**Hand-over note: bench ellipsometer for a wafer laboratory**

The customer runs a small coating laboratory. They need a benchtop laser ellipsometer: it reflects polarized light off a wafer and gives the thickness and refractive index of the film on it. Film fitting runs on their own computer.

**Samples**
- Wafers of 75, 100, 125 and 150 mm to SEMI M1, laid on and taken off with tweezers.
- Other flat samples up to 8 mm thick and 0.8 kg, with faces up to 0.4° out of parallel.

**Measuring**
- Films from 5 to 5,000 nm: thickness within ±0.5 nm, index within ±0.01. The operator must not have to guess between two solutions.
- Their reference standards are certified at 632.8 nm, and readings must compare with them directly.
- Angles of incidence from 50° to 80° in 5° steps. A chosen angle must come back within 0.02°.
- A reading within 5 s, once the sample is set up. Setting up by hand is acceptable.

**Place and handling**
- It stands under a shelf between two other instruments: at most 750 mm wide, 470 mm deep (without plugs) and 520 mm high, in every position that it can take.
- At most 30 kg, so that two people can lift it.
- People lean on instruments here. A hand's 130 N, pressed down on the end of anything that sticks out, must neither damage it nor shift a set angle.
- Clean room air at 20 to 25 °C. Surfaces near the wafer are wiped with isopropanol.
- No protective eyewear in the room: laser class 2 at most.

**Connections**
- 100 V, 50/60 Hz, by their standard lead for an IEC 60320 C14 inlet.
- RS-232 to the computer.

**Business**
- We expect to sell 30 a year.
- A middle-priced instrument. Cost matters more than automation, but not more than trust in the readings.

**Design reasoning**

## What the targets ask

Three needs shape the machine. Two beams must meet on the wafer at seven angles. Each angle must return within 0.02°. A hand's 130 N on an arm must not undo that.

| Question | Option | At the brief's limits | Verdict |
|---|---|---|---|
| Where the arms pivot | both on one axis in the wafer's face | at 80° a Ø16 nose clears the wafer by 2 mm only from 57 mm out; the arm then ends at least 369 mm from its axis, and 130 N gives 48 N m | loses |
| | one pivot behind each arm | the arm ends at 244 mm: 32 N m; the wafer must change height | chosen |
| Setting the angle | worm drive and encoder | 0.02° is 0.018 mm at 52 mm radius, to be held free of backlash | loses on cost |
| | pin in notches | only the 5° steps, which is all that is asked | chosen |
| Reading | polarizers nulled by hand | far over 5 s | loses |
| | spinning analyzer | 300 rpm gives 5 turns a second | chosen |
| Light | laser diode | wavelength varies between units and with temperature | loses |
| | helium-neon | 632.8 nm, as the standards | chosen |

## Two beams that meet at a moving height

The pivots stand 270 mm apart and 283 mm above the bench. The beams cross 135/tan θ below them: 113 mm at 50°, 24 mm at 80°. An 8 mm sample at 50° puts the chuck's top at 161.7 mm; at 80° a 150 mm wafer puts it at 258.5 mm, and a 75 mm wafer, 0.38 mm thick, at 258.8 mm. The lift covers 159.5 to 259 mm.

A ring under the chuck, turned by four handles, drives an M8 screw through 72:18 teeth, so one turn lifts 5 mm. The thread's lead angle is 3.2°, so the stage stays where it is left. The screw stands beside the column, a Ø30 quill in a bronze bush.

Above +48 mm of lift the chuck can meet the noses when the arms swing back to smaller angles. A catch stops the lift there and is pulled only for 75° and 80°. If the operator forgets to lower the stage, a plastic fender under each nose lands on the chuck's bare rim first.

The chuck stands on three balls in a cone, a vee and a flat. Two M6 × 0.5 screws, 81 mm from the fixed ball, move ±0.75 mm: ±0.53° of tilt.

## Holding an angle, and a hand

Each arm hangs on two 7205 bearings back to back. A sprung pin, whose cone slopes 10° to its axis, enters a tapered notch at 52 mm radius and touches both flanks, so only its play in the bush counts. That is 0.01 mm, or 0.015 mm at the cone, which stands ahead of its guide: 0.017°. The notches run on to 90°, where both arms look straight at each other for calibration. The pin's bush is 0.2 mm eccentric and trims that zero by 0.22°.

A hand on the longer arm, level at 90°, puts 130 × 244/52 = 610 N on the pin. Bending is worst where the cone is Ø4.4, 4 mm from the load: about 290 MPa, which hardened tool steel, good for over 1,500 MPa, carries. With friction of 0.1 at cone and bush the load can't push the pin out, even without its spring. A clamped sector shares the load, but I don't count on it. Sprung acetal plugs brake an arm that is let go.

## From laser to detector

The source arm carries laser, shutter, a sampler and photodiode that watch the laser's power, polarizer and exit pinhole. A spinning analyzer alone can't tell the sign of the phase, which is the customer's "two solutions". A solenoid therefore slides a quarter-wave plate 10 mm into the beam for a second reading.

On the receiver arm the beam runs through an entry pinhole and a hollow shaft of Ø8 bore into the analyzer prism. A frameless motor sits directly on that shaft, and a 360-line encoder times the samples. A second pinhole and a line filter keep room light off the photodiode.

## Thirty a year: materials and processes

No piece earns a hard tool at this volume.

| Pieces | Material | Process | What it asks of the shape |
|---|---|---|---|
| Frame | aluminium A356 | full-mould casting, milled from three sides | base and upright in one; 8 to 10 mm walls, 6 mm ribs and lift guard, raised bosses so that little is machined |
| Hood | ABS V0 | formed over one tool | sides lean 2.75°; Ø7 holes take up scatter |
| Rear cover | ABS V0 | cut from sheet | flat |
| Stays, panel, plates | aluminium 5052-H32 | cut, bent | one thickness per piece |
| Arm blocks, discs, optical mounts | aluminium 6061-T6 | milled or turned, black anodised | seats that must align are bored in one set-up |
| Chuck | aluminium 6061-T6 | turned, milled, lapped, clear anodised | broken edges at rings and tweezer slot |
| Spindles, column, lift screw, hollow shaft | stainless steel 304 | turned; spindle seats, column and shaft journals ground | a relief between the spindle's ground seat and its thread |
| Index rings | stainless steel 17-4PH, as drawn | turned, aged, notches sunk by electrode | notches come after hardening |
| Index pins, ball seats | tool steel O1 | hardened, ground | shank and cone in one set-up |
| Pin, guide and tilt bushes, lift nut, lift gear | phosphor bronze | turned; gear hobbed | the gear's hub is smaller than its tooth roots, so the hob runs out |

Bought: laser head and supply, prisms, wave plate, photodiodes, motor, encoder, solenoid, miniature rail, bearings, 24 V supply, C14 inlet, interlock and lift catch.

## Order of assembly

1. Spindles, bearings, brakes and locks go into the frame.
2. The stage is built aside and screwed to the deck.
3. Each arm is built aside, then drawn onto its spindle by one M8 screw from behind; its index pin follows.
4. Electrics, hood and cables follow. The arms' cables hang in loops and are clamped behind the hood's grommets.
5. Laser and zero are set with both arms at 90°; then the rear cover goes on.

## Check against the brief

- **Wafers, 8 mm samples:** met up to 75°; rings for all four sizes, and 10.2 mm of room at 50°. At 80° a 75 mm wafer leaves only 0.2 mm of lift, which the tolerances of frame and stage can use up, so the lift must reach higher.
- **0.8 kg:** met for a centred sample, whose weight falls 23 mm inside the triangle of the three balls.
- **0.4° wedge:** met, 0.53°.
- **Angles, 0.02°:** not met as drawn. The pin's play alone takes 0.017°, and levelling the wafer by hand on the receiver's pinhole adds its own error. At 70° the pinhole stands 80 mm from the wafer, where the 0.003° left moves the beam only 2 × 80 × tan 0.003° = 0.008 mm, too little to see. A lens with a four-quadrant photodiode at its focus must read the beam's direction; its place and cost have to be worked out. Whether a hand can then set 0.003°, which is 3° of turn at a tilt wheel, is to be tested.
- **Thickness and index:** to be tested on oxide standards. The wave plate settles the phase's sign, but thickness repeats every 632.8/(2√(1.46² − sin² 70°)) = 283 nm of oxide, so thick films also need a reading at a second angle.
- **5 s:** to be tested; the firmware is still to be written.
- **632.8 nm, class 2:** met at the rated 0.8 mW against 1 mW; the head's maker must guarantee that its highest output stays below 1 mW too.
- **Size:** met. Width peaks at 680 mm of 750 with the arms near 80° to 85°, which leaves the laser tube 70 mm to grow; height is 460 mm of 520 at 50°; depth is 420 mm of 470 with the key in.
- **30 kg:** to be tested on the scales; the estimate is 27 kg.
- **130 N:** to be tested. If the lock takes no share, 610 N on 3.4 mm of a cone of 1.5 mm radius presses the notch's flank with about 2,000 MPa, which may mark the ring. The index rings must be of 440C stainless steel, hardened to 58 HRC. Tool steel would need grease against rust, 1 mm from the track on which the acetal plugs brake dry. The arm's two Ø5 dowels see 570 N each, or 29 MPa. The lift ring's Ø4 handles stand out 32.5 mm and see about 660 MPa at the root, so they are of hardened and tempered steel, which yields at 900 MPa. The machine doesn't tip: 23 N m against 54 N m.
- **Mains:** the inlet is a C14, and the 24 V side draws at most 1.9 A of the supply's 2.2 A; the supply's data sheet must still confirm 100 V at 50 and 60 Hz.
- **RS-232:** to be tested with the firmware; the data socket is round and needs its own lead.
- **Isopropanol:** met at chuck and noses, which are anodised aluminium; to be tested on the fenders' ABS and the frame's paint.
- **20 to 25 °C:** drift is to be tested.
- **Price:** not costed; piece prices at 30 a year must be in hand before release.

Weak spots:
- With a thick sample at 50° there is no finger room at the tilt wheels; it is levelled at a larger angle first. On the way down 0.03 mm of play in 65 mm of bush can then rock the stage 0.026°, so the wheels must be made reachable at 50° too.
- The fenders don't protect a thick sample that reaches under a nose. The arms need a stop that holds their noses up until the stage is down.
- At 80° only about 35 mm of the column is guided, so 0.03 mm of play lets the stage rock 0.05°. That is over the 0.02° allowed, so levelling must follow each lift.
- The laser's cable bends on about 16 mm inside its tube, where 20 mm is usual; the head's maker must confirm it. It carries 1,250 V, so the tube must grow until the bend reaches 20 mm. By how much has to be worked out; it adds to the hand's load on the pin.

For the buyer: the model that follows does not yet have the levelling photodiode, tilt wheels within reach at 50°, the hardened rings, the longer laser tube, the higher lift or the arms' stop for thick samples. No instrument should leave for your laboratory until all six are in.

design.py (build123d, millimetres) builds the pieces and their assembly, and ends with product, the parts list, where each made piece names the folder of its shop programs. Its other words: bodies: what moves as one, the first standing still; joins: how the copies of a body hold; joints: a tree, each at 0 in the pose drawn; stops: copies that meet at the end of a range; couples: gears, screws, belts and cables; followers: pushed along until they touch; springs: their two ends; order: each copy with the way it comes from, and how far; show: about six seconds of the product at work; bends: pressed aside as the other moves; yearly: how many are made in a year; spec: the ratings, loads, sizes and flows of such a product; drives: what moves each axis; tools: tool points with their payload; harnesses: wires and cables with their ends, holds and runs, cut to length. Part 1 of 7:

FILE: design.py
"""Benchtop helium-neon ellipsometer with a rotating analyzer, two indexed arms and a hand-set 150 mm wafer stage."""

import math

from build123d import *


# The beam lies in the plane y = 0. In an arm's own frame the origin is where beam and pivot axis cross,
# z runs along the beam away from the sample and y to the rear.

# ---------------------------------------------------------------- screws and fits
PITCH = {2: 0.4, 2.5: 0.45, 3: 0.5, 4: 0.7, 5: 0.8, 6: 1, 8: 1.25}
CLEARANCE = {2: 2.4, 2.5: 2.9, 3: 3.4, 4: 4.5, 5: 5.5, 6: 6.6, 8: 9}
COUNTERBORE = {3: 6, 4: 7.5, 5: 10, 8: 14}
CAP_HEAD = {2: 3.8, 2.5: 4.5, 3: 5.5, 4: 7, 5: 8.5, 8: 13}
PAN_HEAD = {2: (4, 1.6), 2.5: (5, 2.1), 3: (5.6, 2.4), 4: (8, 3.1)}
SOCKET = {2: 1.5, 2.5: 2, 3: 2.5, 4: 3, 5: 4, 8: 6}
RELIEF = {4: (3, 1.5), 8: (6.4, 2), 12: (10.5, 2)}  # behind a thread: diameter, length
SUNK_HEAD = 2.24  # ISO 10642, times the thread
CLINCH = {3: (6.3, 1.5, 4.2), 4: (7.9, 2, 5.4)}  # body, its height, shank
SPRING_WASHER = (4.1, 7, 1.2)  # DIN 7980 M4
WASHER = {3: (3.2, 7, 0.5), 8: (8.4, 16, 1.6)}  # ISO 7089
SHOULDER_D, SHOULDER_M, SHOULDER_THREAD, SHOULDER_HEAD, SHOULDER_NECK = 6, 5, 9.5, (10, 4.5), (3.86, 2.4)  # ISO 7379 shoulder screw
HEX_NUT = {3: (5.5, 2.4), 4: (7, 3.2)}  # ISO 4032: across flats, height
DRILL_POINT = 0.3  # height of a 118 degree point, times the diameter
CENTRE_D = 2  # mouth of the hole for the lathe's centre
PILOT, RUN, GLUE, PRESS = 0.03, 0.05, 0.1, 0.04  # play of a pilot, a running fit and a glued seat; grip of a press fit
BEARING_GRIP = 0.01  # k5 on a shaft
DOWEL_GRIP = 0.02  # a pressed dowel's hole is reamed so much under size
EDGE, BEVEL = 0.4, 1  # broken edges, and chamfers that show
CAP, PAN, FLAT, GRUB, DOWEL = "ISO4762", "ISO7045", "ISO10642", "ISO4026", "ISO2338"
FASTENERS = {
    "Stay screw": (PAN, 4, 8), "Panel screw": (PAN, 4, 8), "Earth screw": (PAN, 4, 10), "Panel earth screw": (PAN, 4, 12),
    "Hood screw": (PAN, 4, 10), "Rear cover screw": (PAN, 4, 8),
    "Clip screw": (PAN, 4, 10), "Tie mount screw": (PAN, 3, 6), "Lacing bar screw": (PAN, 3, 6),
    "Mounting plate screw": (PAN, 4, 10), "Inlet screw": (FLAT, 3, 8), "Interlock screw": (PAN, 3, 16),
    "Supply screw": (PAN, 3, 5), "Laser supply screw": (CAP, 3, 30), "Control board screw": (PAN, 3, 6),
    "Index block screw": (CAP, 3, 16), "Index ring screw": (FLAT, 3, 10), "Arm screw": (CAP, 8, 45),
    "Arm dowel": (DOWEL, 5, 35), "Ring dowel": (DOWEL, 4, 10), "Knob set screw": (GRUB, 4, 10), "Bush set screw": (GRUB, 6, 8),
    "Stage plate screw": (CAP, 4, 20), "Pedestal screw": (CAP, 5, 20), "Retainer screw": (FLAT, 3, 8),
    "Height ring screw": (FLAT, 2.5, 8), "Tilt plate screw": (FLAT, 3, 12),
    "Lid screw": (FLAT, 2.5, 8), "Source nose screw": (CAP, 3, 30), "Nose dowel": (DOWEL, 3, 12),
    "Drum screw": (PAN, 2.5, 8), "Rail screw": (CAP, 2, 6),
    "Slide screw": (PAN, 2, 5), "Cell screw": (PAN, 2, 5), "Solenoid screw": (CAP, 3, 20),
    "Drive frame screw": (CAP, 4, 12), "Drive frame dowel": (DOWEL, 3, 10), "Cover screw": (PAN, 2, 5),
    "Monitor screw": (CAP, 3, 8), "Shutter pin": (DOWEL, 3, 8), "Mount screw": (CAP, 4, 20),
    "Tube screw": (FLAT, 2.5, 8), "Tag screw": (CAP, 4, 10), "Reader holder screw": (FLAT, 2.5, 8),
    "Receiver nose screw": (CAP, 3, 16), "Case screw": (CAP, 4, 30), "Hub set screw": (GRUB, 3, 4), "Reader screw": (CAP, 2, 4),
    "Shield screw": (FLAT, 3, 16), "Flange set screw": (GRUB, 3, 8), "Truing screw": (CAP, 2.5, 12), "Collar screw": (CAP, 3, 10),
    "Clamp screw": (CAP, 3, 12), "Diode holder screw": (PAN, 2.5, 8), "Detector board screw": (PAN, 3, 6), "Can screw": (FLAT, 2.5, 5),
}
LENGTH = {name: length for name, (_, _, length) in FASTENERS.items()}
# Threadlocker goes on what turns, shakes or is set once: set, truing, aiming, cell, slide, rail and solenoid screws, detent, pull rods,
#   lock keepers, column key, and the lift catch and its knob.
# PTFE grease goes on lift screw, gear, column, tilt screws and their balls, and index pins; drag plugs and lock sectors run dry.

# ---------------------------------------------------------------- frame
FOOT_D, FOOT_H = 16, 3
POST, POST_DROP = 24, 5  # corner posts, which stand out under the skirt
BASE_W, BASE_H, BASE_R, BASE_EDGE = 430, 60, 10, 2.5
BASE_FRONT, BASE_REAR = -189, 216
BASE_D, BASE_MID = BASE_REAR - BASE_FRONT, (BASE_REAR + BASE_FRONT) / 2
SKIRT_Z = FOOT_H + POST_DROP
DECK = SKIRT_Z + BASE_H
CAST, RIB, RIB_H, CAST_R = 8, 6, 36, 3  # wall, ribs and fillets
SIDE_RIB_Y = -45
OPENING_W, OPENING_D = 196, 238  # under the stage plate
WELL_W, WELL_L, WELL_Y = 44, 66, -11  # the guard round the lift's column and screw
WALL_Y, WALL_T, RIM_D = 95, 10, 23  # the upright's face, its thickness, and its rim's depth
WALL_BACK = WALL_Y + WALL_T
RECESS_W, RECESS_H, RECESS_D, RECESS_Z, RECESS_R, RECESS_DRAFT = 160, 120, 26, 198, 10, 5
PIVOT_X, PIVOT_Z = 135, 283
BOSS_D, BOSS_Y = 122, 92
HUB_D, HUB_Y = 72, 137
GUSSET_Y, GUSSET_TOP_Y, BOSS_THREAD, LAMP_SPOT = 195, 145, 10, 20
LAMP_D, LAMP_L, LAMP_HEAD, LAMP_WALL, LENS_D, LENS_H = 10, 22, 1.8, 8, 8, 5
NAMEPLATE, NAMEPLATE_T, NAMEPLATE_Z = 40, 1, 326
SIDES = (-1, 1)  # source, receiver
FEET = [(sx * (BASE_W - POST) / 2, BASE_MID + sy * (BASE_D - POST) / 2) for sx in SIDES for sy in SIDES]

# ---------------------------------------------------------------- hood
HOOD_H, HOOD_T, HOOD_R, HOOD_FRONT, HOOD_GAP = 291, 3, 7, 98, 1.5
HOOD_LEAN = 2.75  # degrees, sides and back
LEAN = math.tan(math.radians(HOOD_LEAN))
HOOD_HOLE, HOOD_WASHER = 7, (4.3, 12, 1.6)  # gap and holes take up the scatter of casting and forming
GROMMET_Y, GROMMET_Z, GROMMET_BORES = 130, 282, (10, 11)
GROMMET_HOLES = 20, 13  # the source's side lets the laser's plug through
GROMMET_X = BASE_W / 2 - (GROMMET_Z - DECK) * LEAN
HOOD_BACK = Pos(0, BASE_REAR, DECK) * Rot(HOOD_LEAN - 90, 0, 180)  # seen from behind: x to the right, y up from the deck
HOOD_FLANGE, HATCH_H, HATCH_R = 44, 268, 8  # the opening that the rear cover fills
WINDOW_W, WINDOW_H, WINDOW_UP = 180, 62, 48
VENT_W, VENT_L, VENT_PITCH, VENT_COUNT, VENT_ROWS = 4, 30, 10, 13, (120, 200)
VENTS = [((k - (VENT_COUNT - 1) / 2) * VENT_PITCH, up) for up in VENT_ROWS for k in range(VENT_COUNT)]
SHEET, BEND, KNOB_PLAY = 2, 2, 2
STAY_X, STAY_W, STAY_Y, STAY_Z, STAY_FOOT, STAY_LIP, STAY_PITCH = 45, 34, 110, 320, 21, 24, 16
STAY_SCREW_UP, STAY_NUT_UP, HOOD_SCREW_IN, STAY_TIE = 13, 237, 35, (-5, 26)
PANEL_W, PANEL_H, PANEL_FOOT = 230, 92, 178
PANEL_SCREWS = [(side * 100, 198) for side in SIDES]
PANEL_NUTS = [(side * 104, WINDOW_UP) for side in SIDES]
COVER_NUTS = [(side * STAY_X, STAY_NUT_UP) for side in SIDES]
HOOD_SCREWS = [(side * (BASE_W / 2 - HOOD_SCREW_IN - up * LEAN), up) for up in (STAY_NUT_UP, WINDOW_UP) for side in SIDES]
REAR_COVER_SCREWS = PANEL_NUTS + COVER_NUTS

# ---------------------------------------------------------------- electrics
CHASSIS_W, CHASSIS_H, CHASSIS_T, CHASSIS_Y, CHASSIS_Z = 240, 162, 3, 135.5, 157
CHASSIS = Pos(0, CHASSIS_Y, CHASSIS_Z) * Rot(-90, 0, 180)  # seen from behind: x to the right, y up
CHASSIS_SCREWS = [(sx * 105, sy * 70) for sx in SIDES for sy in SIDES]
SUPPLY_L, SUPPLY_W, SUPPLY_H, SUPPLY_STEP, SUPPLY_PITCH, TERMINAL_H = 99, 82, 30, 17, 9.5, 19.5
SUPPLY_AT, SUPPLY_HOLES = (71, 15), (74, 62)
SUPPLY_TERMINALS = [(41, -33.25 + k * SUPPLY_PITCH) for k in range(5)]  # plus, minus, earth, neutral, live
TERMINAL_D, TERMINAL_SEAT, TERMINAL_COVER = 6.6, 17, (29.5, 1.2, 7)  # the cover's top, wall and lip
IGNITER_W, IGNITER_L, IGNITER_H, IGNITER_AT, IGNITER_HOLES = 38, 100, 25, (3, 10), (29, 91)
HV_PLUG, HV_PLUG_L, HV_POLES, HV_POLE_L = (18, 10), 30, ((-4.5, 6), (4.5, 4.5)), 14  # the laser's plug; each pole's place and diameter
CONTROL_W, CONTROL_H, CONTROL_AT, CONTROL_HOLES = 90, 126, (-68, 0), (80, 116)
CONTROL_PORTS = {  # a connector's middle, and the way its pins run from the first
    "power": (37, -16, 90), "key": (37, -40, 270), "laser": (24, -55, 180), "lamp": (24, 55, 180), "solenoid": (37, 14, 90),
    "motor": (-37, 40, 90), "encoder": (-37, 15, 90), "detector": (-37, -16, 90), "monitor": (-37, -40, 90), "data": (-20, -55, 0),
}
BOARD_T, BOARD_HOLE, STANDOFF = 1.6, 3.2, 10
INLET_X, INLET_CUT, INLET_PITCH, INLET_T, INLET_DEEP, TAB_L = 62, (27.5, 47.5), 40, 3, 24, 8  # IEC 60320 C14
INLET_PINS = [(0, -11.5), (-7, -15.5), (7, -15.5)]  # earth, neutral, live
INLET_BODY, BOOT_DEEP, BOOT_T, BOOT_GRIP, BOOT_MOUTH, BOOT_MOUTH_Y = (INLET_CUT[0] - 0.4, INLET_CUT[1] - 0.4, 2.3), 36, 1, 0.7, (22, 9), -14
ROCKER_Y, ROCKER_TILT = 14, 9
KEY_SWITCH_D, KEY_SWITCH_L, KEY_LOCK_L, KEY_TABS, KEY_TURN = 19, 24, 14, 8, 90
INTERLOCK_L, INTERLOCK_H, INTERLOCK_T, INTERLOCK_HOLE, INTERLOCK_SCREWS = 27.8, 15.9, 10.3, 3.1, [(-11.1, 5.15), (11.1, -5.15)]  # microswitch V3
INTERLOCK_TAB, COMMON_X, CLOSED_Y, OPEN_Y = (0.5, 4.8), -9, 4.5, -1.5
BUTTON_X, BUTTON_D, BUTTON_HEAD, BUTTON_GUIDE, BUTTON_REACH = 6.3, 4, 6, (8, 12), 20  # its plunger, as the rear cover holds it in
BUTTON_SPARE, BUTTON_FREE, BUTTON_PULL = 1.5, 5, 3  # further in; out to off; from there, pulled by hand, to on for service
SOCKET_X, SOCKET_D, SOCKET_BACK, SOCKET_CUPS = -60, 16, 7.5, 4.5
EARTHS = [(-153, 112), (-153, 90), (-50, 285), (-28, 285)]  # a bare boss and a screw each: inlet, panel, supply, laser
LUG_TURNS = 180, 180, 120, 315
PANEL_EARTH_AT, LUG_T, LUG_L, LUG_AXIS = (25, 28), 0.75, 17, 1.65

# ---------------------------------------------------------------- cables and what holds them
THIN_CABLE, LASER_CABLE, THICK_CABLE, LIP = 3, 4, 5.5, 1.5
CLIP_X, CLIP_Y, CLIP_Z, CLIP_D, CLIP_W, CLIP_T, CLIP_REACH = 170, CHASSIS_Y, 212, 10, 10, 1.2, 13
TIE_W, TIE_T, TIE_HEAD = 2.5, 1, (5, 4.7, 3.6)
SADDLE, SADDLE_FLOOR, SADDLE_SEAT, SADDLE_R, SADDLE_WAY, SADDLE_WAY_Z = (15, 10, 7), 1.5, 5, 12, (4, 1.5), 3  # tie mounts
PLATE_SADDLES, GUSSET_SADDLES = [(42, 74, 90), (26, -49, 0), (-24, 74, 0)], (101, 157)  # x, y and turn; z on each gusset
BAR_POSTS, BAR_UP, BAR_POST, BAR_W, BAR_END = (-19.5, 115.5), 26, 40, 22, 5  # the lacing bar over both supplies
BAR_SLOT, LOOM_TIES, ARM_TIES = (6, 3), (90, 32, 0), (104, 76, -10)  # its tie slots
BAR_R, BAR_TAB, TAB_TIE = 4, 16, (44, 28)  # its corners; the tab that leads the laser's cable up to its plug

# ---------------------------------------------------------------- pivots
INCIDENCE, INCIDENCE_MAX, INCIDENCE_STEP = 50, 90, 5
SWING = INCIDENCE_MAX - INCIDENCE
ANGLES = range(INCIDENCE, INCIDENCE_MAX + 1, INCIDENCE_STEP)
MID_ANGLE = INCIDENCE + SWING / 2
BLOCK_W, BLOCK_T, BLOCK_FRONT, BLOCK_REAR = 80, 50, -53, 63
FACE = BLOCK_T / 2
DISC_D, DISC_FACE_D, DISC_CONE, DISC_GAP = 120, 100, 16, 0.3
DISC_T = BOSS_Y - DISC_GAP - BLOCK_REAR
TICK_TOOL, TICK_DEPTH, TICK_LONG, TICK_SHORT = 1, 0.2, 7, 4.5
INDEX_X, INDEX_Y, INDEX_H = 63, 77, 20
INDEX_SCREW_X, INDEX_PITCH = 67, 11
SPINDLE_D, SPINDLE_L, SPINDLE_Y, FLANGE_D, SPINDLE_SHOULDER = 25, 75, 80, 80, 32
SPINDLE_PITCH, SPINDLE_WAIST, SPINDLE_RELIEF = 1.5, 24, 23
FLANGE_T = BOSS_Y - DISC_GAP - SPINDLE_Y
SEAT_END, THREAD_START = 140.5, 142.5  # the rear seat runs on under spacer and sector
ARM_DOWELS = [(side * 28, 0) for side in SIDES]
ARM_M, ARM_WEB, ARM_THREAD, ARM_DOWEL_IN, FLANGE_PLAY = 8, 12, 19, 9, 0.2  # one screw down the hollow spindle draws the arm on
PIVOT_OD, PIVOT_B, PIVOT_BALL, PIVOT_BALLS = 52, 15, 8.37, 12  # bearing 7205
PIVOT_SEATS, PIVOT_SHOULDER, PIVOT_SLIDE = (108, 121), 45, 0.01  # the front inner ring is tight, k5; the rear one, g5, and the outer rings, H7, slide
RING_OD, RING_ID, RING_T, RING_THREAD, RING_SCREW_R, RING_SCREWS = 114, 82, 4, 7, 49, (45, 135, 225, 315)
RING_PLAY, NOTCH_PLAY, RING_DOWELS, RING_DOWEL_IN = 0.4, 1, (90, 270), 6.5  # the dowels alone locate the ring
DOWEL_SLOT_L, DOWEL_SLOT_W = 5, 4.02  # for an ISO 2338 dowel 4 m6
DRAG_R, DRAG_D, DRAG_L, DRAG_LUG, DRAG_SPRING = 35, 10, 14, 20, (1.5, 9.6, 22)  # sprung plugs that brake each arm; wire, outer, fitted
DRAG_Y = BOSS_Y - DISC_GAP
DRAG_FLOOR = DRAG_Y + DRAG_L + DRAG_SPRING[2]
ARM_STOP, STOP_OUT, STOP_PLAY = (6, 16, 1.2), 3.5, 0.3  # a hardened dowel (diameter, length, lead) in a slot of the index ring
PIN_R, PIN_TIP, PIN_TAPER, PIN_D, PIN_PLAY, PIN_COLLAR, PIN_TAIL, PIN_TRAVEL = 52, 2.4, 10, 6, 0.01, 10, 7.4, 5
PIN_Z = PIVOT_Z - PIN_R
PIN_COLLAR_T, PIN_ENTERS, PIN_SPARE, QUENCH_R = 3, 3.4, 0.5, 0.5
PIN_SLOPE = math.tan(math.radians(PIN_TAPER))
NOTCH_W = PIN_TIP + 2 * PIN_ENTERS * PIN_SLOPE
PIN_BUSH_D, PIN_BUSH_L, PIN_BOSS, PIN_BOSS_OUT, PIN_BOSS_Y, PIN_HEAD, PIN_FLATS, ECCENTRIC = 16, 38, 24, 6, 150, 20, (17, 10), 0.2
PIN_Y = BOSS_Y + PIN_BUSH_L + PIN_SPARE  # the collar stays off the bush, so that the cone seats
PIN_BUSH_Z, BUSH_SCREW_Y = PIN_Z - ECCENTRIC, 143.5
GUIDE_Y, GUIDE_M, GUIDE_PITCH, GUIDE_L, GUIDE_HEAD = 172, 12, 1, 10, 5
PIN_END = GUIDE_Y - GUIDE_L - PIN_TRAVEL
PIN_SPRING = (1.2, 10.4, GUIDE_Y - GUIDE_L - PIN_Y - PIN_COLLAR_T)  # wire, outer, fitted
ROD_D, ROD_THREAD = 6, 8
KNOB_Y, KNOB_L, KNOB_SEAT, KNOB_FLAT, KNOB_FLAT_L, PIN_KNOB_D, LOCK_KNOB_D = 211, 14, 10, 2.5, 6, 24, 32
SECTOR_Y, SECTOR_T, SECTOR_R, SECTOR_SLOT, SECTOR_OVER, TAB_W = 138, 3, 55, 9, 1, 6
LOCK_R, LOCK_M, LOCK_D, LOCK_THREAD, LOCK_DEEP, LOCK_TURN = 45, 8, 12, 16, 14, 180
LOCK_X, LOCK_Y = PIVOT_X - LOCK_R, SECTOR_Y + SECTOR_T + WASHER[LOCK_M][2]
LOCK_COLLAR, LOCK_COLLAR_T, KEEPER_L, KEEPER_PLAY, KEEPER_BOSS = 22, 3, 10, 0.5, 12  # a shoulder screw's head laps the lock screw's collar
KEEPER_R = LOCK_R + (LOCK_COLLAR + SHOULDER_D) / 2 + KEEPER_PLAY

# ---------------------------------------------------------------- stage
PLATE_W, PLATE_D, PLATE_T, PLATE_Y, PAD_H = 230, 270, 15, -43, 2
PLATE_Z = DECK + PAD_H
PLATE_TOP = PLATE_Z + PLATE_T
PLATE_SCREWS = [(sx * 48.5, sy * 128.5) for sx in SIDES for sy in SIDES]
PLATE_SCREWS += [(side * 108.5, y) for side in SIDES for y in (-53, 91)] + [(-108.5, -111)]
PLATE_SINK = 5
PEDESTAL_D, PEDESTAL_H, PEDESTAL_FLANGE, PEDESTAL_FLANGE_T, PEDESTAL_BLEND = 87, 44, 108, 6.5, 1
SPIGOT_D, SPIGOT_PLAY, SPIGOT_L, PEDESTAL_SCREW_R, PEDESTAL_SINK = 56, 0.15, 13, 36, 5.5
CORNERS, THIRDS = (45, 135, 225, 315), (90, 210, 330)
COLUMN_D, COLUMN_Z, COLUMN_BORE = 30, 33, 12  # a plain ground quill
LIFT_DOWN, LIFT_UP, TOP_ANGLE = -28.5, 71, 80
LIFT_SAFE = 48  # up to here chuck and wafer clear the noses at every angle
BUSH_D, BUSH_LIP, BUSH_L, BUSH_NECK, BUSH_NECK_L, NECK_ROOM = 40, 2, 65.5, 34, 24.5, 34.6
BUSH_Z = PLATE_TOP - SPIGOT_L + BUSH_LIP
KEY_Z, KEY_D, KEY_M, KEYWAY_DEEP, KEY_THREAD, KEY_L, KEY_HEAD, KEY_SLOT = 110, 6, 8, 4.5, 21, 32, (11.5, 3.5), (1.5, 2)
KEY_TIP = COLUMN_D / 2 - KEYWAY_DEEP + 0.5
KEY_Y = KEY_TIP + KEY_L
KEY_SINK = KEY_HEAD[0] + 0.5, PEDESTAL_D / 2 - KEY_Y + KEY_HEAD[1]
CATCH_Z, CATCH_TURN, CATCH_SPOT, CATCH_TRACK = 106, 140, 20, 0.6  # an index plunger stops the lift at LIFT_SAFE
CATCH_M, CATCH_PITCH, CATCH_THREAD, CATCH_PIN, CATCH_TRAVEL, CATCH_HEX, CATCH_STEM = 10, 1, 17, 5, 5, (13, 6), 12
CATCH_SEAT = KEY_TIP + CATCH_TRAVEL + CATCH_THREAD
BINDER_TURN, BINDER_L, BINDER_TIP, BINDER_TIP_D, BINDER_HEAD = 165, 24, 6, 4, (18, 7)  # the height lock
MODULE, GEAR_TEETH, PINION_TEETH, PRESSURE_ANGLE, BACKLASH, TEETH_T = 0.7, 72, 18, 20, 0.06, 4.8
GEAR_DRUM, GEAR_DRUM_L, GEAR_HUB, GEAR_H, GEAR_ROOM, GEAR_SCREW_R = 46, 5, 48, 21, 54, 21
LEAD_M, LEAD_L, LEAD_JOURNAL, PINION_ROOM = 8, 113, 6.5, 16  # the lift screw
LEAD_Y, GEAR_RATIO = -MODULE * (GEAR_TEETH + PINION_TEETH) / 2, GEAR_TEETH / PINION_TEETH
THRUST_WASHER, LEAD_BUSH_D, LEAD_BUSH_L, LEAD_FLANGE, LEAD_WALL = (LEAD_M, 14, 0.5), 10, 5.5, 15, 1
NUT_D, NUT_SHANK, NUT_FLAT, NUT_UP, NUT_END, NUT_NOSE, NUT_WAY, NUT_WAY_END = 12, 10, 3.5, 7, 38, 2.5, 14, 33
RETAINER_D, RETAINER_T, GEAR_PLAY = 82, 3, 0.2
RETAINER_Z = PLATE_TOP + PEDESTAL_H - RETAINER_T
TEETH_Z = RETAINER_Z - GEAR_PLAY - TEETH_T
GEAR_Z, GEAR_FLOOR = TEETH_Z - GEAR_DRUM_L, TEETH_Z - THRUST_WASHER[2] - LEAD_WALL
NUT_ROOF, BINDER_Z = GEAR_FLOOR + LEAD_WALL - LEAD_BUSH_L, GEAR_Z + GEAR_DRUM_L / 2
HEIGHT_RING_Z, HEIGHT_RING_T = PLATE_TOP + PEDESTAL_H + 0.3, 10.7
HANDLE_D, HANDLE_REACH, HANDLE_UP, HANDLES, HANDLE_TURN = 4, 76, 5, (0, 90, 180, 270), -12
HANDLE_IN, HANDLE_GRIP = 12, 0.03
CHUCK_D, CHUCK_T, CHUCK_TOP = 165, 18, 188
CHUCK_Z = CHUCK_TOP - CHUCK_T
WAFERS, WAFER_T, GROOVE_W, GROOVE_DEEP = (75, 100, 125, 150), 0.675, 1, 0.8  # centring rings for SEMI M1 wafers up to 150 mm
SLOT_W, SLOT_END, SLOT_DEEP = 28, -24, 3
CROSS_L, CROSS_W, CROSS_DEEP = 22, 1.5, 1
CHUCK_EDGE = 0.2  # the edges of rings, cross and slot are broken, so that they scratch neither wafer nor finger
CHUCK_ROOM, CHUCK_HOLLOW, CHUCK_BOSS = 157, 8, 10  # the tilt plate lies inside the chuck
TILT_D, TILT_T, TILT_GAP, TILT_FIX_R = 140, 5, 2, 10.75
TILT_HUB, TILT_HUB_L, TILT_CUP, TILT_FLOOR = 15, 5, 11.5, 2.5
TILT_Z = CHUCK_Z + CHUCK_HOLLOW - TILT_GAP - TILT_T
COLUMN_L = TILT_Z - COLUMN_Z
TILT_BALL_AT, TILT_BALL_Z, TILT_BALL, TILT_ARM = (24, 24), 180, 3.5, 81
TILT_SCREWS = [(TILT_BALL_AT[0], TILT_BALL_AT[1] - TILT_ARM), (TILT_BALL_AT[0] - TILT_ARM, TILT_BALL_AT[1])]
TILT_POINTS = [TILT_BALL_AT, *TILT_SCREWS]
TILT_M, TILT_PITCH, TILT_TRAVEL, TILT_HEAD, TILT_RELIEF = 6, 0.5, 0.75, (30, 4), 1.5  # thumbwheels close behind the chuck's rim
TILT_TIP, BALL_SOCKET = 5.2, 2.1  # the tip that holds a ball, and its socket's depth
TILT_BUSH_D, TILT_FLANGE, TILT_FLANGE_T = 9, 11, 1
TILT_GROOVE, TILT_CLIP_D, TILT_CLIP_T = TILT_CLIP = 4, 9, 0.7  # DIN 6799 clip, which stops a tilt screw on its bush
TILT_HEAD_Z, TILT_CLIP_Z, TILT_TIP_Z = TILT_Z - TILT_TRAVEL, TILT_Z + TILT_T + TILT_TRAVEL, TILT_BALL_Z - TILT_BALL / 2 + BALL_SOCKET
SEAT_D, SEAT_T, SEAT_DEEP = 10, 4, 6.8
SEAT_Z = CHUCK_Z + CHUCK_HOLLOW + SEAT_DEEP
CONE_DEEP, VEE_ROOT = SEAT_T - SEAT_Z + TILT_BALL_Z + TILT_BALL / math.sqrt(2), SEAT_Z - TILT_BALL_Z - TILT_BALL / math.sqrt(2)
FLAT_SEAT_T, CONE_HOLE = SEAT_Z - TILT_BALL_Z - TILT_BALL / 2, 1.5
PULL_L, PULL_HOLE = 30, 7  # the shoulder screw that holds the chuck down
PULL_Z = CHUCK_Z - PULL_L
TILT_SPRING = (1.4, 9.6, TILT_Z - TILT_HUB_L - PULL_Z)  # wire, outer, fitted

# ---------------------------------------------------------------- source arm
SOURCE_SCREWS = (30, 150, 270)
MOUNT_D, MOUNT_T, MOUNT_SCREW_R = 76, 13, 32
MOUNT_THREAD, MOUNT_CORE = 8.2, 9.6  # depths in the block of the mount screws' threads and of their core holes
MOUNT_SPIGOT, SLEEVE_D, MOUNT_L, MOUNT_BORE, MOUNT_FLOOR, MOUNT_HOLE = 30, 47, 125, 33, 3, 6
TAG_AT, TAG_THREAD, TAG_RING, TAG_T, TAG_W, TAG_BEND, TAG_TAIL = (0, (SLEEVE_D + MOUNT_BORE) / 4), 10, 7, 0.3, 3.5, 5.5, 8.5  # earth tag
TAG_TURN = -15  # its tail follows the gap between head and tube
AIM_RINGS, AIM_L, AIM_CUP = ((THIRDS, 36), (CORNERS, 117)), 6, 2  # cup points bite through the head's anodising, and earth it
LASER_D, LASER_L, LASER_OUTLET, LASER_PIGTAIL = 31.8, 178, (0, -8), (7, 7)  # 1.25 inch cylindrical head; where its leads leave
TUBE_D, TUBE_L, TUBE_WALL, TUBE_SCREW_Z, TUBE_CABLE_Z, TUBE_HOLE = 52, 202, 2, 9, 190, 6
TUBE_SLIT = 4.2  # from the cable's hole to the end: with the cap off, the cable lifts out
TUBE_Z, LASER_TOP = FACE + MOUNT_T, FACE + MOUNT_FLOOR + LASER_L
LASER_TUBE = (TUBE_D, TUBE_L, SOURCE_SCREWS, TUBE_SCREW_Z, TUBE_HOLE, TUBE_CABLE_Z)
CAP_T, CAP_THREAD, CAP_PITCH, CAP_RELIEF, SUNK = 4, 6, 1, 2, 0.15
BEAM_HOLE, PIN_DEEP = 4, 6.5
SHUTTER_W, SHUTTER_T, SHUTTER_END, SHUTTER_GRIP, SHUTTER_TRAVEL = 12, 3, 12, -52, 8
SHUTTER_HOLES = [(0, 0), (SHUTTER_GRIP + SHUTTER_W / 2, 0)]  # for the beam and for a fingertip
SHUTTER_PIN_X, DETENT_X, DETENT_L, DETENT_BALL, DETENT_STROKE, DIMPLE = -14, -31, 9, 2.5, 0.8, 2
DETENT_WAY = (5, 34)  # from under the lid, for the screwdriver that sets the detent
SHUTTER_Z = FACE - SHUTTER_T
DIMPLES = [(DETENT_X, 0), (DETENT_X + SHUTTER_TRAVEL, 0)]
DETENT_Z = SHUTTER_Z + RUN + DIMPLE / 2 - DETENT_BALL / math.sqrt(2)
DETENT_FREE = DETENT_STROKE - DETENT_BALL / 2
MONITOR_Z, MONITOR_FLANGE, MONITOR_T, MONITOR_PITCH = 9.5, 28, 2.5, 21
MONITOR_D, MONITOR_L, MONITOR_SEAT, MONITOR_BORE, MONITOR_HOLE = 10, 57, 46, 5.5, 3
MONITOR_FILTER = (5, 2)  # red glass, which keeps the discharge's glow off the monitor
PLATELET_D, PLATELET_T = 8, 1  # beam sampler and wave plate
LID_W, LID_FRONT, LID_REAR, LID_T = 74, -33, 54, 2.5
LID_SCREWS = [(side * 15, 48.5) for side in SIDES]
POCKET = [(-18, -17), (18, -17), (18, 16), (35, 16), (35, 43), (-27, 43), (-27, 16), (-18, 16)]
FLOOR = -9.5
DRUM_D, DRUM_FLANGE, DRUM_T, DRUM_IN, DRUM_SEAT, DRUM_SCREW_R, DRUM_TRIM = 15, 28, 2.5, 13, 13.2, 10.5, 50
DRUM_CLAMPS, DRUM_SPANNER, DRUM_SPANNER_PITCH = (90, 270), 2, 6  # screws and spanner holes lie beside the parked slide
POLARIZER, POLARIZER_L, AZIMUTH = 8, 20, 45
BED_T, BED_L = 0.5, 4  # a band of soft silicone round each end of a prism takes up the metal's expansion
RAIL_X, RAIL_Y, RAIL_L, RAIL_PITCH, RAIL_W, RAIL_H, RAIL_SINK, CARRIAGE_H = -6.5, 32, 40, 15, 7, 4.8, 2.3, 8  # miniature rail 7
RAIL_SCREWS = [(RAIL_X + side * RAIL_PITCH, RAIL_Y) for side in SIDES]  # in the two holes that the carriage leaves open
CARRIAGE_X, CARRIAGE_HOLES = -8, [(sx * 4, sy * 6) for sx in SIDES for sy in SIDES]
STROKE, SLIDE_T, SLIDE_ARM, TONGUE_T, TONGUE_W, TONGUE_L, TONGUE_EYE, LINK_HOLE = 10, 3, 14, 1.5, 5, 6.7, 4.5, 2.1
SLIDE_Z = FLOOR - CARRIAGE_H
CELL_D, CELL_L, CELL_W, CELL_T, CELL_SCREW_R, CELL_TRIM, CELL_RIB = 10, 26, 12, 1, 10.5, 10, (4, 2)  # the wave plate's cell
STOP_PIN, LINK_PIN, STOP_DEEP = (3, 20, 0.5), (2, 5, 0.4), 10.5  # diameter, length, and lead or wall
BUFFER, BUFFER_GIVE = (STOP_PIN[0], 6, CARRIAGE_H + SLIDE_T), 0.2  # the slide rests on it with the plunger so far off its core
STOP_PINS = [(-STROKE - (SLIDE_ARM + BUFFER[1]) / 2, 19.5), ((SLIDE_ARM + BUFFER[1]) / 2 - BUFFER_GIVE, 19.5)]
DRIVE_H, DRIVE_W, DRIVE_FRONT, DRIVE_REAR, COVER_T = 48, 42, 5.5, 62.5, 1
DRIVE_WALL, DRIVE_BASE, PLUNGER_HOLE, PLUNGER_WAY = 8, 5, 11, 16
COVER_SCREW_Y, COVER_SCREW_X = (DRIVE_FRONT + DRIVE_WALL / 2, DRIVE_REAR - DRIVE_WALL / 2), 8
DRIVE_CABLE_X, DRIVE_CABLE_HOLE = 25, 8
DRIVE_SCREWS, DRIVE_DOWELS = [(21, 10), (38, 10)], [(29.5, 16), (48, 3)]  # y, z
SOLENOID_X, SOLENOID_Z, SOLENOID_AXIS, SOLENOID_HOLES, SOLENOID_SINK = 61, -12.5, 7.9, 15, 4
SOLENOID_L, SOLENOID_W, SOLENOID_H, SOLENOID_T, COIL_D, SOLENOID_CORE = 30, 16, 14, 1.2, 11.4, -6
COIL_TAG, COIL_TAG_X, COIL_TAG_PITCH = (2, 10, 0.4), -11, 6  # solder tags on the bobbin
PLUNGER_D, PLUNGER_CLIP, PLUNGER_EYE, PLUNGER_END = 5.5, 20, 23.3, 26
RETURN_SPRING = (0.4, 6.8, PLUNGER_CLIP + STROKE - SOLENOID_L / 2)  # wire, outer, fitted
SOLENOID_Y = RAIL_Y + SOLENOID_AXIS
EYE_X = SOLENOID_X - PLUNGER_EYE - STROKE
SLIDE_EYE, SLIDE_WINDOW, TONGUE_Z = (EYE_X - CARRIAGE_X, 0), (-STROKE - CARRIAGE_X, -RAIL_Y), SOLENOID_Z - SLIDE_Z
SOURCE_NOSE = (64, 22, 28, 16, 43)  # drum, its length, the cone's root and tip, whole length
SOURCE_NOSE_R = 25
SOURCE_NOSE_PILOT, NOSE_PILOT_L, NOSE_DOWEL_IN = 16, 2, 4
PINHOLE_M, PINHOLE_PITCH, PINHOLE_L, PINHOLE, PINHOLE_RIM, NOSE_BORE = 10, 0.75, 6, 1.5, (13, 1), 12
PINHOLE_RELIEF, PINHOLE_WEB, SPANNER_PITCH, SPANNER_HOLE = 1.5, 1.5, 7, (1, 1.2)
FENDER_L, FENDER_H, FENDER_T, FENDER_TOE, FENDER_RAMP, FENDER_SINK = 14, 6, 5, 0.9, 8, 0.7  # let into the underside of each nose

# ---------------------------------------------------------------- receiver arm
RECEIVER_NOSE = (70, 14, 36, 17, 38.5)
RECEIVER_NOSE_R, RECEIVER_NOSE_SINK, RECEIVER_NOSE_SCREWS = 31, 3.5, (0, 120, 240)
ENCODER_ROOM, REGISTER_Z = 54, 19
SHIELD_D, SHIELD_Z, SHIELD_HUB, SHIELD_HUB_Z, SHAFT_HOLE, SHIELD_SCREW_R, SHIELD_THREAD = 70, 19.5, 34, 14.5, 18.5, 30, 10
CODE_D, CODE_BORE, CODE_T, HUB_OD, HUB_L, HUB_PILOT, HUB_SCREW_Z = 40, 18, 1, 22, 11.5, 1.5, 4
PLUG_Z, PLUG_FLANGE, PLUG_T, PLUG_PITCH = 11, 27, 2.5, 19.5
PLUG_D, PLUG_L, PLUG_REACH, PLUG_WAY = 14, 8, 27, 15
BUSHES = {"Monitor grommet": 6, "Reader grommet": PLUG_T + PLUG_L}  # their lengths
READER_X, READER_Z, READER_L, READER_W, READER_T, READER_SINK = -19.5, 7.5, 12, 10, 3, 1
READER_SCREWS = [(-23, side * 2.5) for side in SIDES]
CASE_D, CASE_L, CASE_SCREW_R, CASE_SINK, CASE_CABLE = 98, 27.5, 44, 4.5, (65, 16)
CASE_RECESS, CASE_PILOT, CASE_FLOOR, CASE_HOLE = 2, 42, 19, 5.8
GRIP_R, GRIP_L, GRIP_TIP, JACKET_R = 42, 8, (2, 1, 0.9), 34  # a nylon-tipped screw grips the motor's cable near its jacket's end
CASE_END, COLLAR_THREAD, SHIELD_TOP = CASE_L + 1, 6, FACE + CASE_RECESS
STATOR_D, STATOR_BORE, STACK, STACK_Z, WINDING, ROTOR_BORE, ROTOR_L = 50, 35, 8, 3.5, 4, 26, 12
STATOR_SLOTS, ROTOR_POLES, AIR_GAP, HALL_T = 18, 20, 0.6, 1.2
ROTOR_Z = FACE + STACK_Z + (STACK - ROTOR_L) / 2
JOURNAL, JOURNAL_OD, JOURNAL_B, JOURNAL_BALL = 15, 24, 5, 2.4  # bearing 6802
WAVE_D, WAVE_T, WAVE_H = (19.5, 23.6), 0.3, 1.2
SHIELD_FLOOR = FACE + STACK_Z - WINDING - 1
JOURNALS = (SHIELD_FLOOR - JOURNAL_B, FACE + CASE_FLOOR)
SHAFT_END_D, SHAFT_COLLAR, SHAFT_BORE, SHAFT_L, SHAFT_FLAT, FLAT_L = 14, 29, 8, 61, 6.5, 7
HEAD_Z, HEAD_D, HEAD_L, HEAD_RECESS, TRUING_R, TRUING_SCREWS = 54, 36, 11, 3, 14, (60, 180, 300)
HOLDER_Z, HOLDER_D, HOLDER_T, HOLDER_IN, TRUING_SEAT = 67, 18, 3, 4, 5
ANALYZER, ANALYZER_L, ANALYZER_RPM = 10, 25, 300
TRUING_SPRING = (0.5, 4.4, HOLDER_Z - HEAD_Z - HEAD_L + HEAD_RECESS)  # wire, outer, fitted
COLLAR_D, COLLAR_L, CLAMP_AT = 78, 31.5, (320, 22.5)
COLLAR_BORE, COLLAR_FLOOR, COLLAR_SPIGOT, COLLAR_SCREW_R = 62, 5, 9, 27
COLLAR_Z = FACE + CASE_L
CAN_D, CAN_L, CAN_SCREW_Z, CAN_CABLE_Z, CAN_HOLE = 73, 72, 4, 56, 8
ELBOW_R, ELBOW_D, ELBOW_L = 4, 7.5, 5  # the boot in which the detector cable turns down along the can
CAN_Z = COLLAR_Z + COLLAR_L
DETECTOR_CAN = (CAN_D, CAN_L, CORNERS, CAN_SCREW_Z, CAN_HOLE, CAN_CABLE_Z)
SUPPORT_Z, SUPPORT_SKIRT, SUPPORT_L, SUPPORT_ROOM, SUPPORT_ROOF = CAN_Z + COLLAR_SPIGOT, 23, 15, 50, 3
FILTER_D, FILTER_T, FILTER_Z = 12.5, 3, 9
DIODE_FLANGE, DIODE_T, DIODE_PITCH, DIODE_CAN, DIODE_LEADS = 28, 3, 21, 8.2, 5.08  # TO-5
DIODE_BASE, DIODE_L, MONITOR_DIODE = 0.5, 4.2, (4.7, 5.4, 5, 2.54, 4)  # TO-18
DETECTOR_D, DETECTOR_R, DETECTOR_PORT, LEAD_HOLE = 62, 24, (0, 12), 0.7
SUPPORT_TOP = SUPPORT_Z + SUPPORT_L

# ---------------------------------------------------------------- places
UP, DOWN = (Align.CENTER, Align.CENTER, Align.MIN), (Align.CENTER, Align.CENTER, Align.MAX)
TOP, UNDER, REAR, FRONT, RIGHT, LEFT = Rot(0, 0, 0), Rot(180, 0, 0), Rot(-90, 0, 0), Rot(90, 0, 0), Rot(0, 90, 0), Rot(0, -90, 0)
SOURCE, RECEIVER = ARMS = [Pos(side * PIVOT_X, 0, PIVOT_Z) * Rot(0, side * INCIDENCE, 0) for side in SIDES]
DISCS = [arm * Pos(0, BLOCK_REAR, 0) * REAR for arm in ARMS]
RINGS = [disc * Rot(0, 0, 90 - side * MID_ANGLE) for disc, side in zip(DISCS, SIDES)]
SPINDLES = [arm * Pos(0, SPINDLE_Y, 0) * REAR for arm in ARMS]

SECTORS = [SOURCE * Pos(0, SECTOR_Y, 0) * REAR, RECEIVER * Pos(0, SECTOR_Y + SECTOR_T, 0) * REAR * Rot(0, 180, 0)]
NOSES = [arm * Pos(0, 0, -FACE) * UNDER for arm in ARMS]
HEIGHT_RING = Pos(0, 0, HEIGHT_RING_Z) * Rot(0, 0, HANDLE_TURN)
SLIDE = SOURCE * Pos(CARRIAGE_X, RAIL_Y, SLIDE_Z)
CELL = SLIDE * Pos(*SLIDE_WINDOW, CELL_T - SLIDE_T)
POLARIZER_AT, ANALYZER_AT = SOURCE * Pos(0, 0, FLOOR + DRUM_IN - POLARIZER_L) * Rot(0, 0, AZIMUTH), RECEIVER * Pos(0, 0, HOLDER_Z - HOLDER_IN)
DETECTOR = RECEIVER * Pos(0, 0, SUPPORT_TOP + STANDOFF)
LAMP = Pos(0, WALL_Y, PIVOT_Z) * FRONT
DRIVE = SOURCE * Pos(BLOCK_W / 2, 0, 0)
SOLENOID = SOURCE * Plane((SOLENOID_X, SOLENOID_Y, SOLENOID_Z), x_dir=(-1, 0, 0), z_dir=(0, -1, 0)).location
PLUNGER = SOLENOID * Pos(0, 0, SOLENOID_AXIS) * RIGHT
MONITOR = SOURCE * Pos(0, BLOCK_FRONT, MONITOR_Z) * FRONT
SAMPLER = Pos(0, 0, BLOCK_FRONT) * Rot(135, 0, 0)  # on the monitor barrel's slanted end
MONITOR_CELL = MONITOR * Pos(0, 0, MONITOR_FILTER[1] + MONITOR_DIODE[2] - MONITOR_SEAT)
SUPPLY = CHASSIS * Pos(*SUPPLY_AT, CHASSIS_T) * Rot(0, 0, 90)  # its terminals lie above the connector panel, open to a screwdriver
IGNITER = CHASSIS * Pos(*IGNITER_AT, CHASSIS_T)
HV_SOCKET = Pos(0, IGNITER_L / 2, IGNITER_H / 2) * REAR
CONTROL = CHASSIS * Pos(*CONTROL_AT, CHASSIS_T + STANDOFF)
INLET, KEY_SWITCH, PORT = [HOOD_BACK * Pos(x, WINDOW_UP, -HOOD_T) for x in (INLET_X, 0, SOCKET_X)]
ROCKER = INLET * Pos(0, ROCKER_Y, INLET_T - 1) * Rot(0, -ROCKER_TILT, 0)
INTERLOCK_SEAT = Pos(0, BASE_REAR - HOOD_T - (STAY_Z + SHEET + INTERLOCK_T / 2 - DECK) * LEAN - BUTTON_REACH, STAY_Z + SHEET / 2)
INTERLOCK = Pos(STAY_X, 0) * INTERLOCK_SEAT
BUTTON = Pos(BUTTON_X, 0, INTERLOCK_T / 2) * REAR
PANEL_EARTH = HOOD_BACK * Pos(*PANEL_EARTH_AT, -HOOD_T)
PANEL_LUG = PANEL_EARTH * Pos(0, 0, -SHEET - HEX_NUT[4][1]) * UNDER * Rot(0, 0, 30)
STAYS = [HOOD_BACK * Pos(x, up - STAY_NUT_UP) * HOOD_BACK.inverse() * Pos(0, STAY_Y, STAY_Z) for x, up in COVER_NUTS + HOOD_SCREWS]
TAG = SOURCE * Pos(*TAG_AT, FACE + MOUNT_L) * Rot(0, 0, TAG_TURN)
TAG_EYE = Pos(TAG_BEND, 0, TAG_T / 2) * Rot(0, -45, 0) * Pos(TAG_TAIL - TAG_W / 2, 0)


def level(points, z, way=TOP):
    """Places at the points (x, y) on the level z."""
    return [Pos(x, y, z) * way for x, y in points]


def upright(points, y, way=REAR):
    """Places at the points (x, z) on the plane y."""
    return [Pos(x, y, z) * way for x, z in points]


def sideways(points, x):
    """Places at the points (y, z) on the plane x."""
    return [Pos(x, y, z) * RIGHT for y, z in points]


def circle(radius, angles):
    return [(radius * math.cos(math.radians(a)), radius * math.sin(math.radians(a))) for a in angles]


def grid(pitches, at=(0, 0)):
    return [(at[0] + sx * pitches[0] / 2, at[1] + sy * pitches[1] / 2) for sx in SIDES for sy in SIDES]


def pair(x, y=0):
    return [(side * x, y) for side in SIDES]


def radial(radius, angles, z):
    """Places round the z axis that look outward."""
    return [Rot(0, 0, a) * Pos(radius, 0, z) * RIGHT for a in angles]


def cover_screws(out):
    """Places on the top and both sides of the drive frame, so far outside it."""
    faces = ((DRIVE_H + out, 0, RIGHT), (COVER_SCREW_X, DRIVE_W / 2 + out, TOP), (COVER_SCREW_X, -DRIVE_W / 2 - out, UNDER))
    return [Pos(x, y, z) * way for x, z, way in faces for y in COVER_SCREW_Y]


PIVOTS, PINS, LOCKS = pair(PIVOT_X, PIVOT_Z), pair(PIVOT_X, PIN_Z), pair(LOCK_X, PIVOT_Z)
KEEPERS = pair(PIVOT_X - KEEPER_R, PIVOT_Z)
NOTCHES = [Rot(0, 0, angle - MID_ANGLE) * Pos(PIN_R, 0) for angle in ANGLES]
ARM_STOPS = pair(PIVOT_X, PIVOT_Z + RING_SCREW_R)
PIN_BUSHES = pair(PIVOT_X, PIN_BUSH_Z)
BUSH_SCREWS = [Pos(side * PIVOT_X, BUSH_SCREW_Y, PIN_BUSH_Z) * way for side, way in zip(SIDES, (LEFT, RIGHT))]
BUSH_THREADS = [place * Pos(0, 0, PIN_BOSS / 2 + PIN_BOSS_OUT) for place in BUSH_SCREWS]
DRAGS = [(x, z + side * DRAG_R) for x, z in PIVOTS for side in SIDES]
PIVOT_BEARINGS = [Pos(x, y, z) * way for x, z in PIVOTS for y, way in zip(PIVOT_SEATS, (FRONT, REAR))]
PINHOLES = [NOSES[0] * Pos(0, 0, SOURCE_NOSE[-1]), NOSES[1] * Pos(0, 0, RECEIVER_NOSE[-1]), RECEIVER * Pos(0, 0, SUPPORT_Z + SUPPORT_ROOF - PINHOLE_RIM[1]) * UNDER]
FENDER_SEATS = [Rot(0, 0, 90 - side * 90) * Pos(tip / 2 - FENDER_SINK, 0, whole) for side, (*_, tip, whole) in zip(SIDES, (SOURCE_NOSE, RECEIVER_NOSE))]
TUBE_EXIT = SOURCE * Pos(0, TUBE_D / 2, TUBE_Z + TUBE_CABLE_Z) * REAR
DRIVE_EXIT = DRIVE * Pos(DRIVE_CABLE_X, DRIVE_FRONT, 0) * FRONT
CAN_EXIT = RECEIVER * Pos(0, CAN_D / 2, CAN_Z + CAN_CABLE_Z) * REAR * Rot(0, 0, 90 - INCIDENCE)
CASE_EXIT = RECEIVER * radial(CASE_D / 2, CASE_CABLE[:1], FACE + CASE_CABLE[1])[0]
PLUG = Pos(-BLOCK_W / 2, 0, PLUG_Z) * LEFT
ENCODER_EXIT = RECEIVER * PLUG
READER_THREADS = [PLUG.inverse() * place for place in level(READER_SCREWS, READER_Z)]
PLUG_SCREWS = circle(PLUG_PITCH / 2, (90, 270))
CABLE_GRIP = circle(GRIP_R, CASE_CABLE[:1])
GRIP = RECEIVER * Pos(*CABLE_GRIP[0], FACE + CASE_CABLE[1] - THICK_CABLE / 2) * UNDER
SOURCE_NOSE_HOLES = circle(SOURCE_NOSE_R, [-angle for angle in SOURCE_SCREWS])
NOSE_DOWELS, SHIELD_SCREWS = pair(SOURCE_NOSE_R), circle(SHIELD_SCREW_R, THIRDS)
TILT_PLATE_SCREWS = circle(TILT_FIX_R, CORNERS)
CELL_SCREWS, DRUM_SCREWS = circle(CELL_SCREW_R, (90, 270)), circle(DRUM_SCREW_R, DRUM_CLAMPS)
DRUM_HOLES = [(DRUM_SCREW_R, side * DRUM_SPANNER_PITCH / 2) for side in SIDES]
BINDER = radial((GEAR_DRUM - RUN) / 2 + BINDER_L, [BINDER_TURN], BINDER_Z)[0]
CATCH = radial(CATCH_SEAT, [CATCH_TURN], CATCH_Z)[0]
SIDE_HOLES = (90, KEY_Z), (CATCH_TURN, CATCH_Z), (BINDER_TURN, BINDER_Z)
KEY_HOLE, CATCH_HOLE, BINDER_THREAD = (radial(PEDESTAL_D / 2, [turn], z - PLATE_TOP)[0] for turn, z in SIDE_HOLES)
BUSH_HOLES = [(radial(BUSH_D / 2, [turn], z - BUSH_Z)[0], d + 1) for (turn, z), d in zip(SIDE_HOLES, (KEY_D, CATCH_M))]
NUT_HOLE = Pos(0, -COLUMN_D / 2, NUT_UP) * FRONT
GEAR_SCREWS = circle(GEAR_SCREW_R, CORNERS)
PEDESTAL_SCREWS, RETAINER_SCREWS = circle(PEDESTAL_SCREW_R, THIRDS), circle(PEDESTAL_SCREW_R, CORNERS)
SOLENOID_SCREWS = [(SOLENOID_X - BLOCK_W / 2 + x, z) for x, z in pair(SOLENOID_HOLES / 2, SOLENOID_Z)]
CONTROL_SCREWS = grid(CONTROL_HOLES) + pair(CONTROL_HOLES[0] / 2)
INDEX_SCREWS = grid((2 * INDEX_SCREW_X, INDEX_PITCH), (0, PIVOT_Z))
INDEX_TICK = Vector(PIVOT_X - INDEX_X - DISC_D / 2, 0, WALL_Y - INDEX_Y + TICK_TOOL / 2 - TICK_DEPTH), Vector(-1, 0, 0), TICK_SHORT
BAR, BAR_SCREWS = CHASSIS * Pos(0, BAR_UP, CHASSIS_T + BAR_POST), [(x, 0) for x in BAR_POSTS]
CHASSIS_THREADS = grid(IGNITER_HOLES, IGNITER_AT) + [(CONTROL_AT[0] + x, CONTROL_AT[1] + y) for x, y in CONTROL_SCREWS]
CHASSIS_THREADS += [(x, BAR_UP) for x in BAR_POSTS] + [(x, y) for x, y, _ in PLATE_SADDLES]
GUSSET_SLOPE = (GUSSET_Y - GUSSET_TOP_Y) / (PIN_Z - DECK)
GUSSET_THREADS = [Pos(side * PIVOT_X, GUSSET_Y - (z - DECK) * GUSSET_SLOPE, z) * Rot(math.degrees(math.atan(GUSSET_SLOPE)) - 90, 0, 90)
                  for side, z in zip(SIDES, GUSSET_SADDLES)]
SADDLES = [CHASSIS * Pos(x, y, CHASSIS_T) * Rot(0, 0, turn) for x, y, turn in PLATE_SADDLES] + GUSSET_THREADS
CLIP_SCREWS = pair(CLIP_X - CLIP_REACH, CLIP_Z)
CLIP_LOOPS = [Pos(side * CLIP_X, CLIP_Y + CLIP_T + CLIP_D / 2, CLIP_Z) for side in SIDES]
CLIP_PADS = upright(pair(CLIP_X - CLIP_REACH / 2, CLIP_Z), CLIP_Y)
LUGS = [boss * Rot(0, 0, turn) for boss, turn in zip(upright(EARTHS, CHASSIS_Y), LUG_TURNS)]
STAY_PADS = [stay * Pos(0, 0, STAY_SCREW_UP) * REAR for stay in STAYS]
STAY_THREADS = [pad * Pos(point) for pad in STAY_PADS for point in pair(STAY_PITCH / 2)]
GROMMETS = [Pos(side * GROMMET_X, GROMMET_Y, GROMMET_Z) * Rot(0, side * (90 - HOOD_LEAN), 0) for side in SIDES]

# Blind threads: places, size, depth
INDEX_THREADS = [(level([(INDEX_SCREW_X - INDEX_X, side * INDEX_PITCH / 2) for side in SIDES], 0, UNDER), 3, 8)]
PEDESTAL_THREADS = [(level(PEDESTAL_SCREWS, 0, UNDER), 5, 12), (level(RETAINER_SCREWS, PEDESTAL_H - RETAINER_T), 3, 7)]
COLUMN_THREADS = [(level(TILT_PLATE_SCREWS, COLUMN_L), 3, 8)]
GEAR_THREADS = [(level(GEAR_SCREWS, GEAR_H), 2.5, 6.5)]
SOURCE_THREADS = [
    (level(DRUM_SCREWS, FLOOR, UNDER), 2.5, 6.5), (level(RAIL_SCREWS, FLOOR, UNDER), 2, 5),
    (level(LID_SCREWS, LID_T - FACE, UNDER), 2.5, 6.5), (level(circle(SOURCE_NOSE_R, SOURCE_SCREWS), LID_T - FACE, UNDER), 3, 7),
    (upright(pair(MONITOR_PITCH / 2, MONITOR_Z), BLOCK_FRONT, FRONT), 3, 7), (sideways(DRIVE_SCREWS, BLOCK_W / 2), 4, 8),
]
RECEIVER_THREADS = [
    (level(circle(CASE_SCREW_R, CORNERS), FACE), 4, 9), (level(circle(RECEIVER_NOSE_R, RECEIVER_NOSE_SCREWS), -FACE, UNDER), 3, 7),
    ([PLUG * place for place in level(PLUG_SCREWS, 0)], 2.5, 6.5),
]
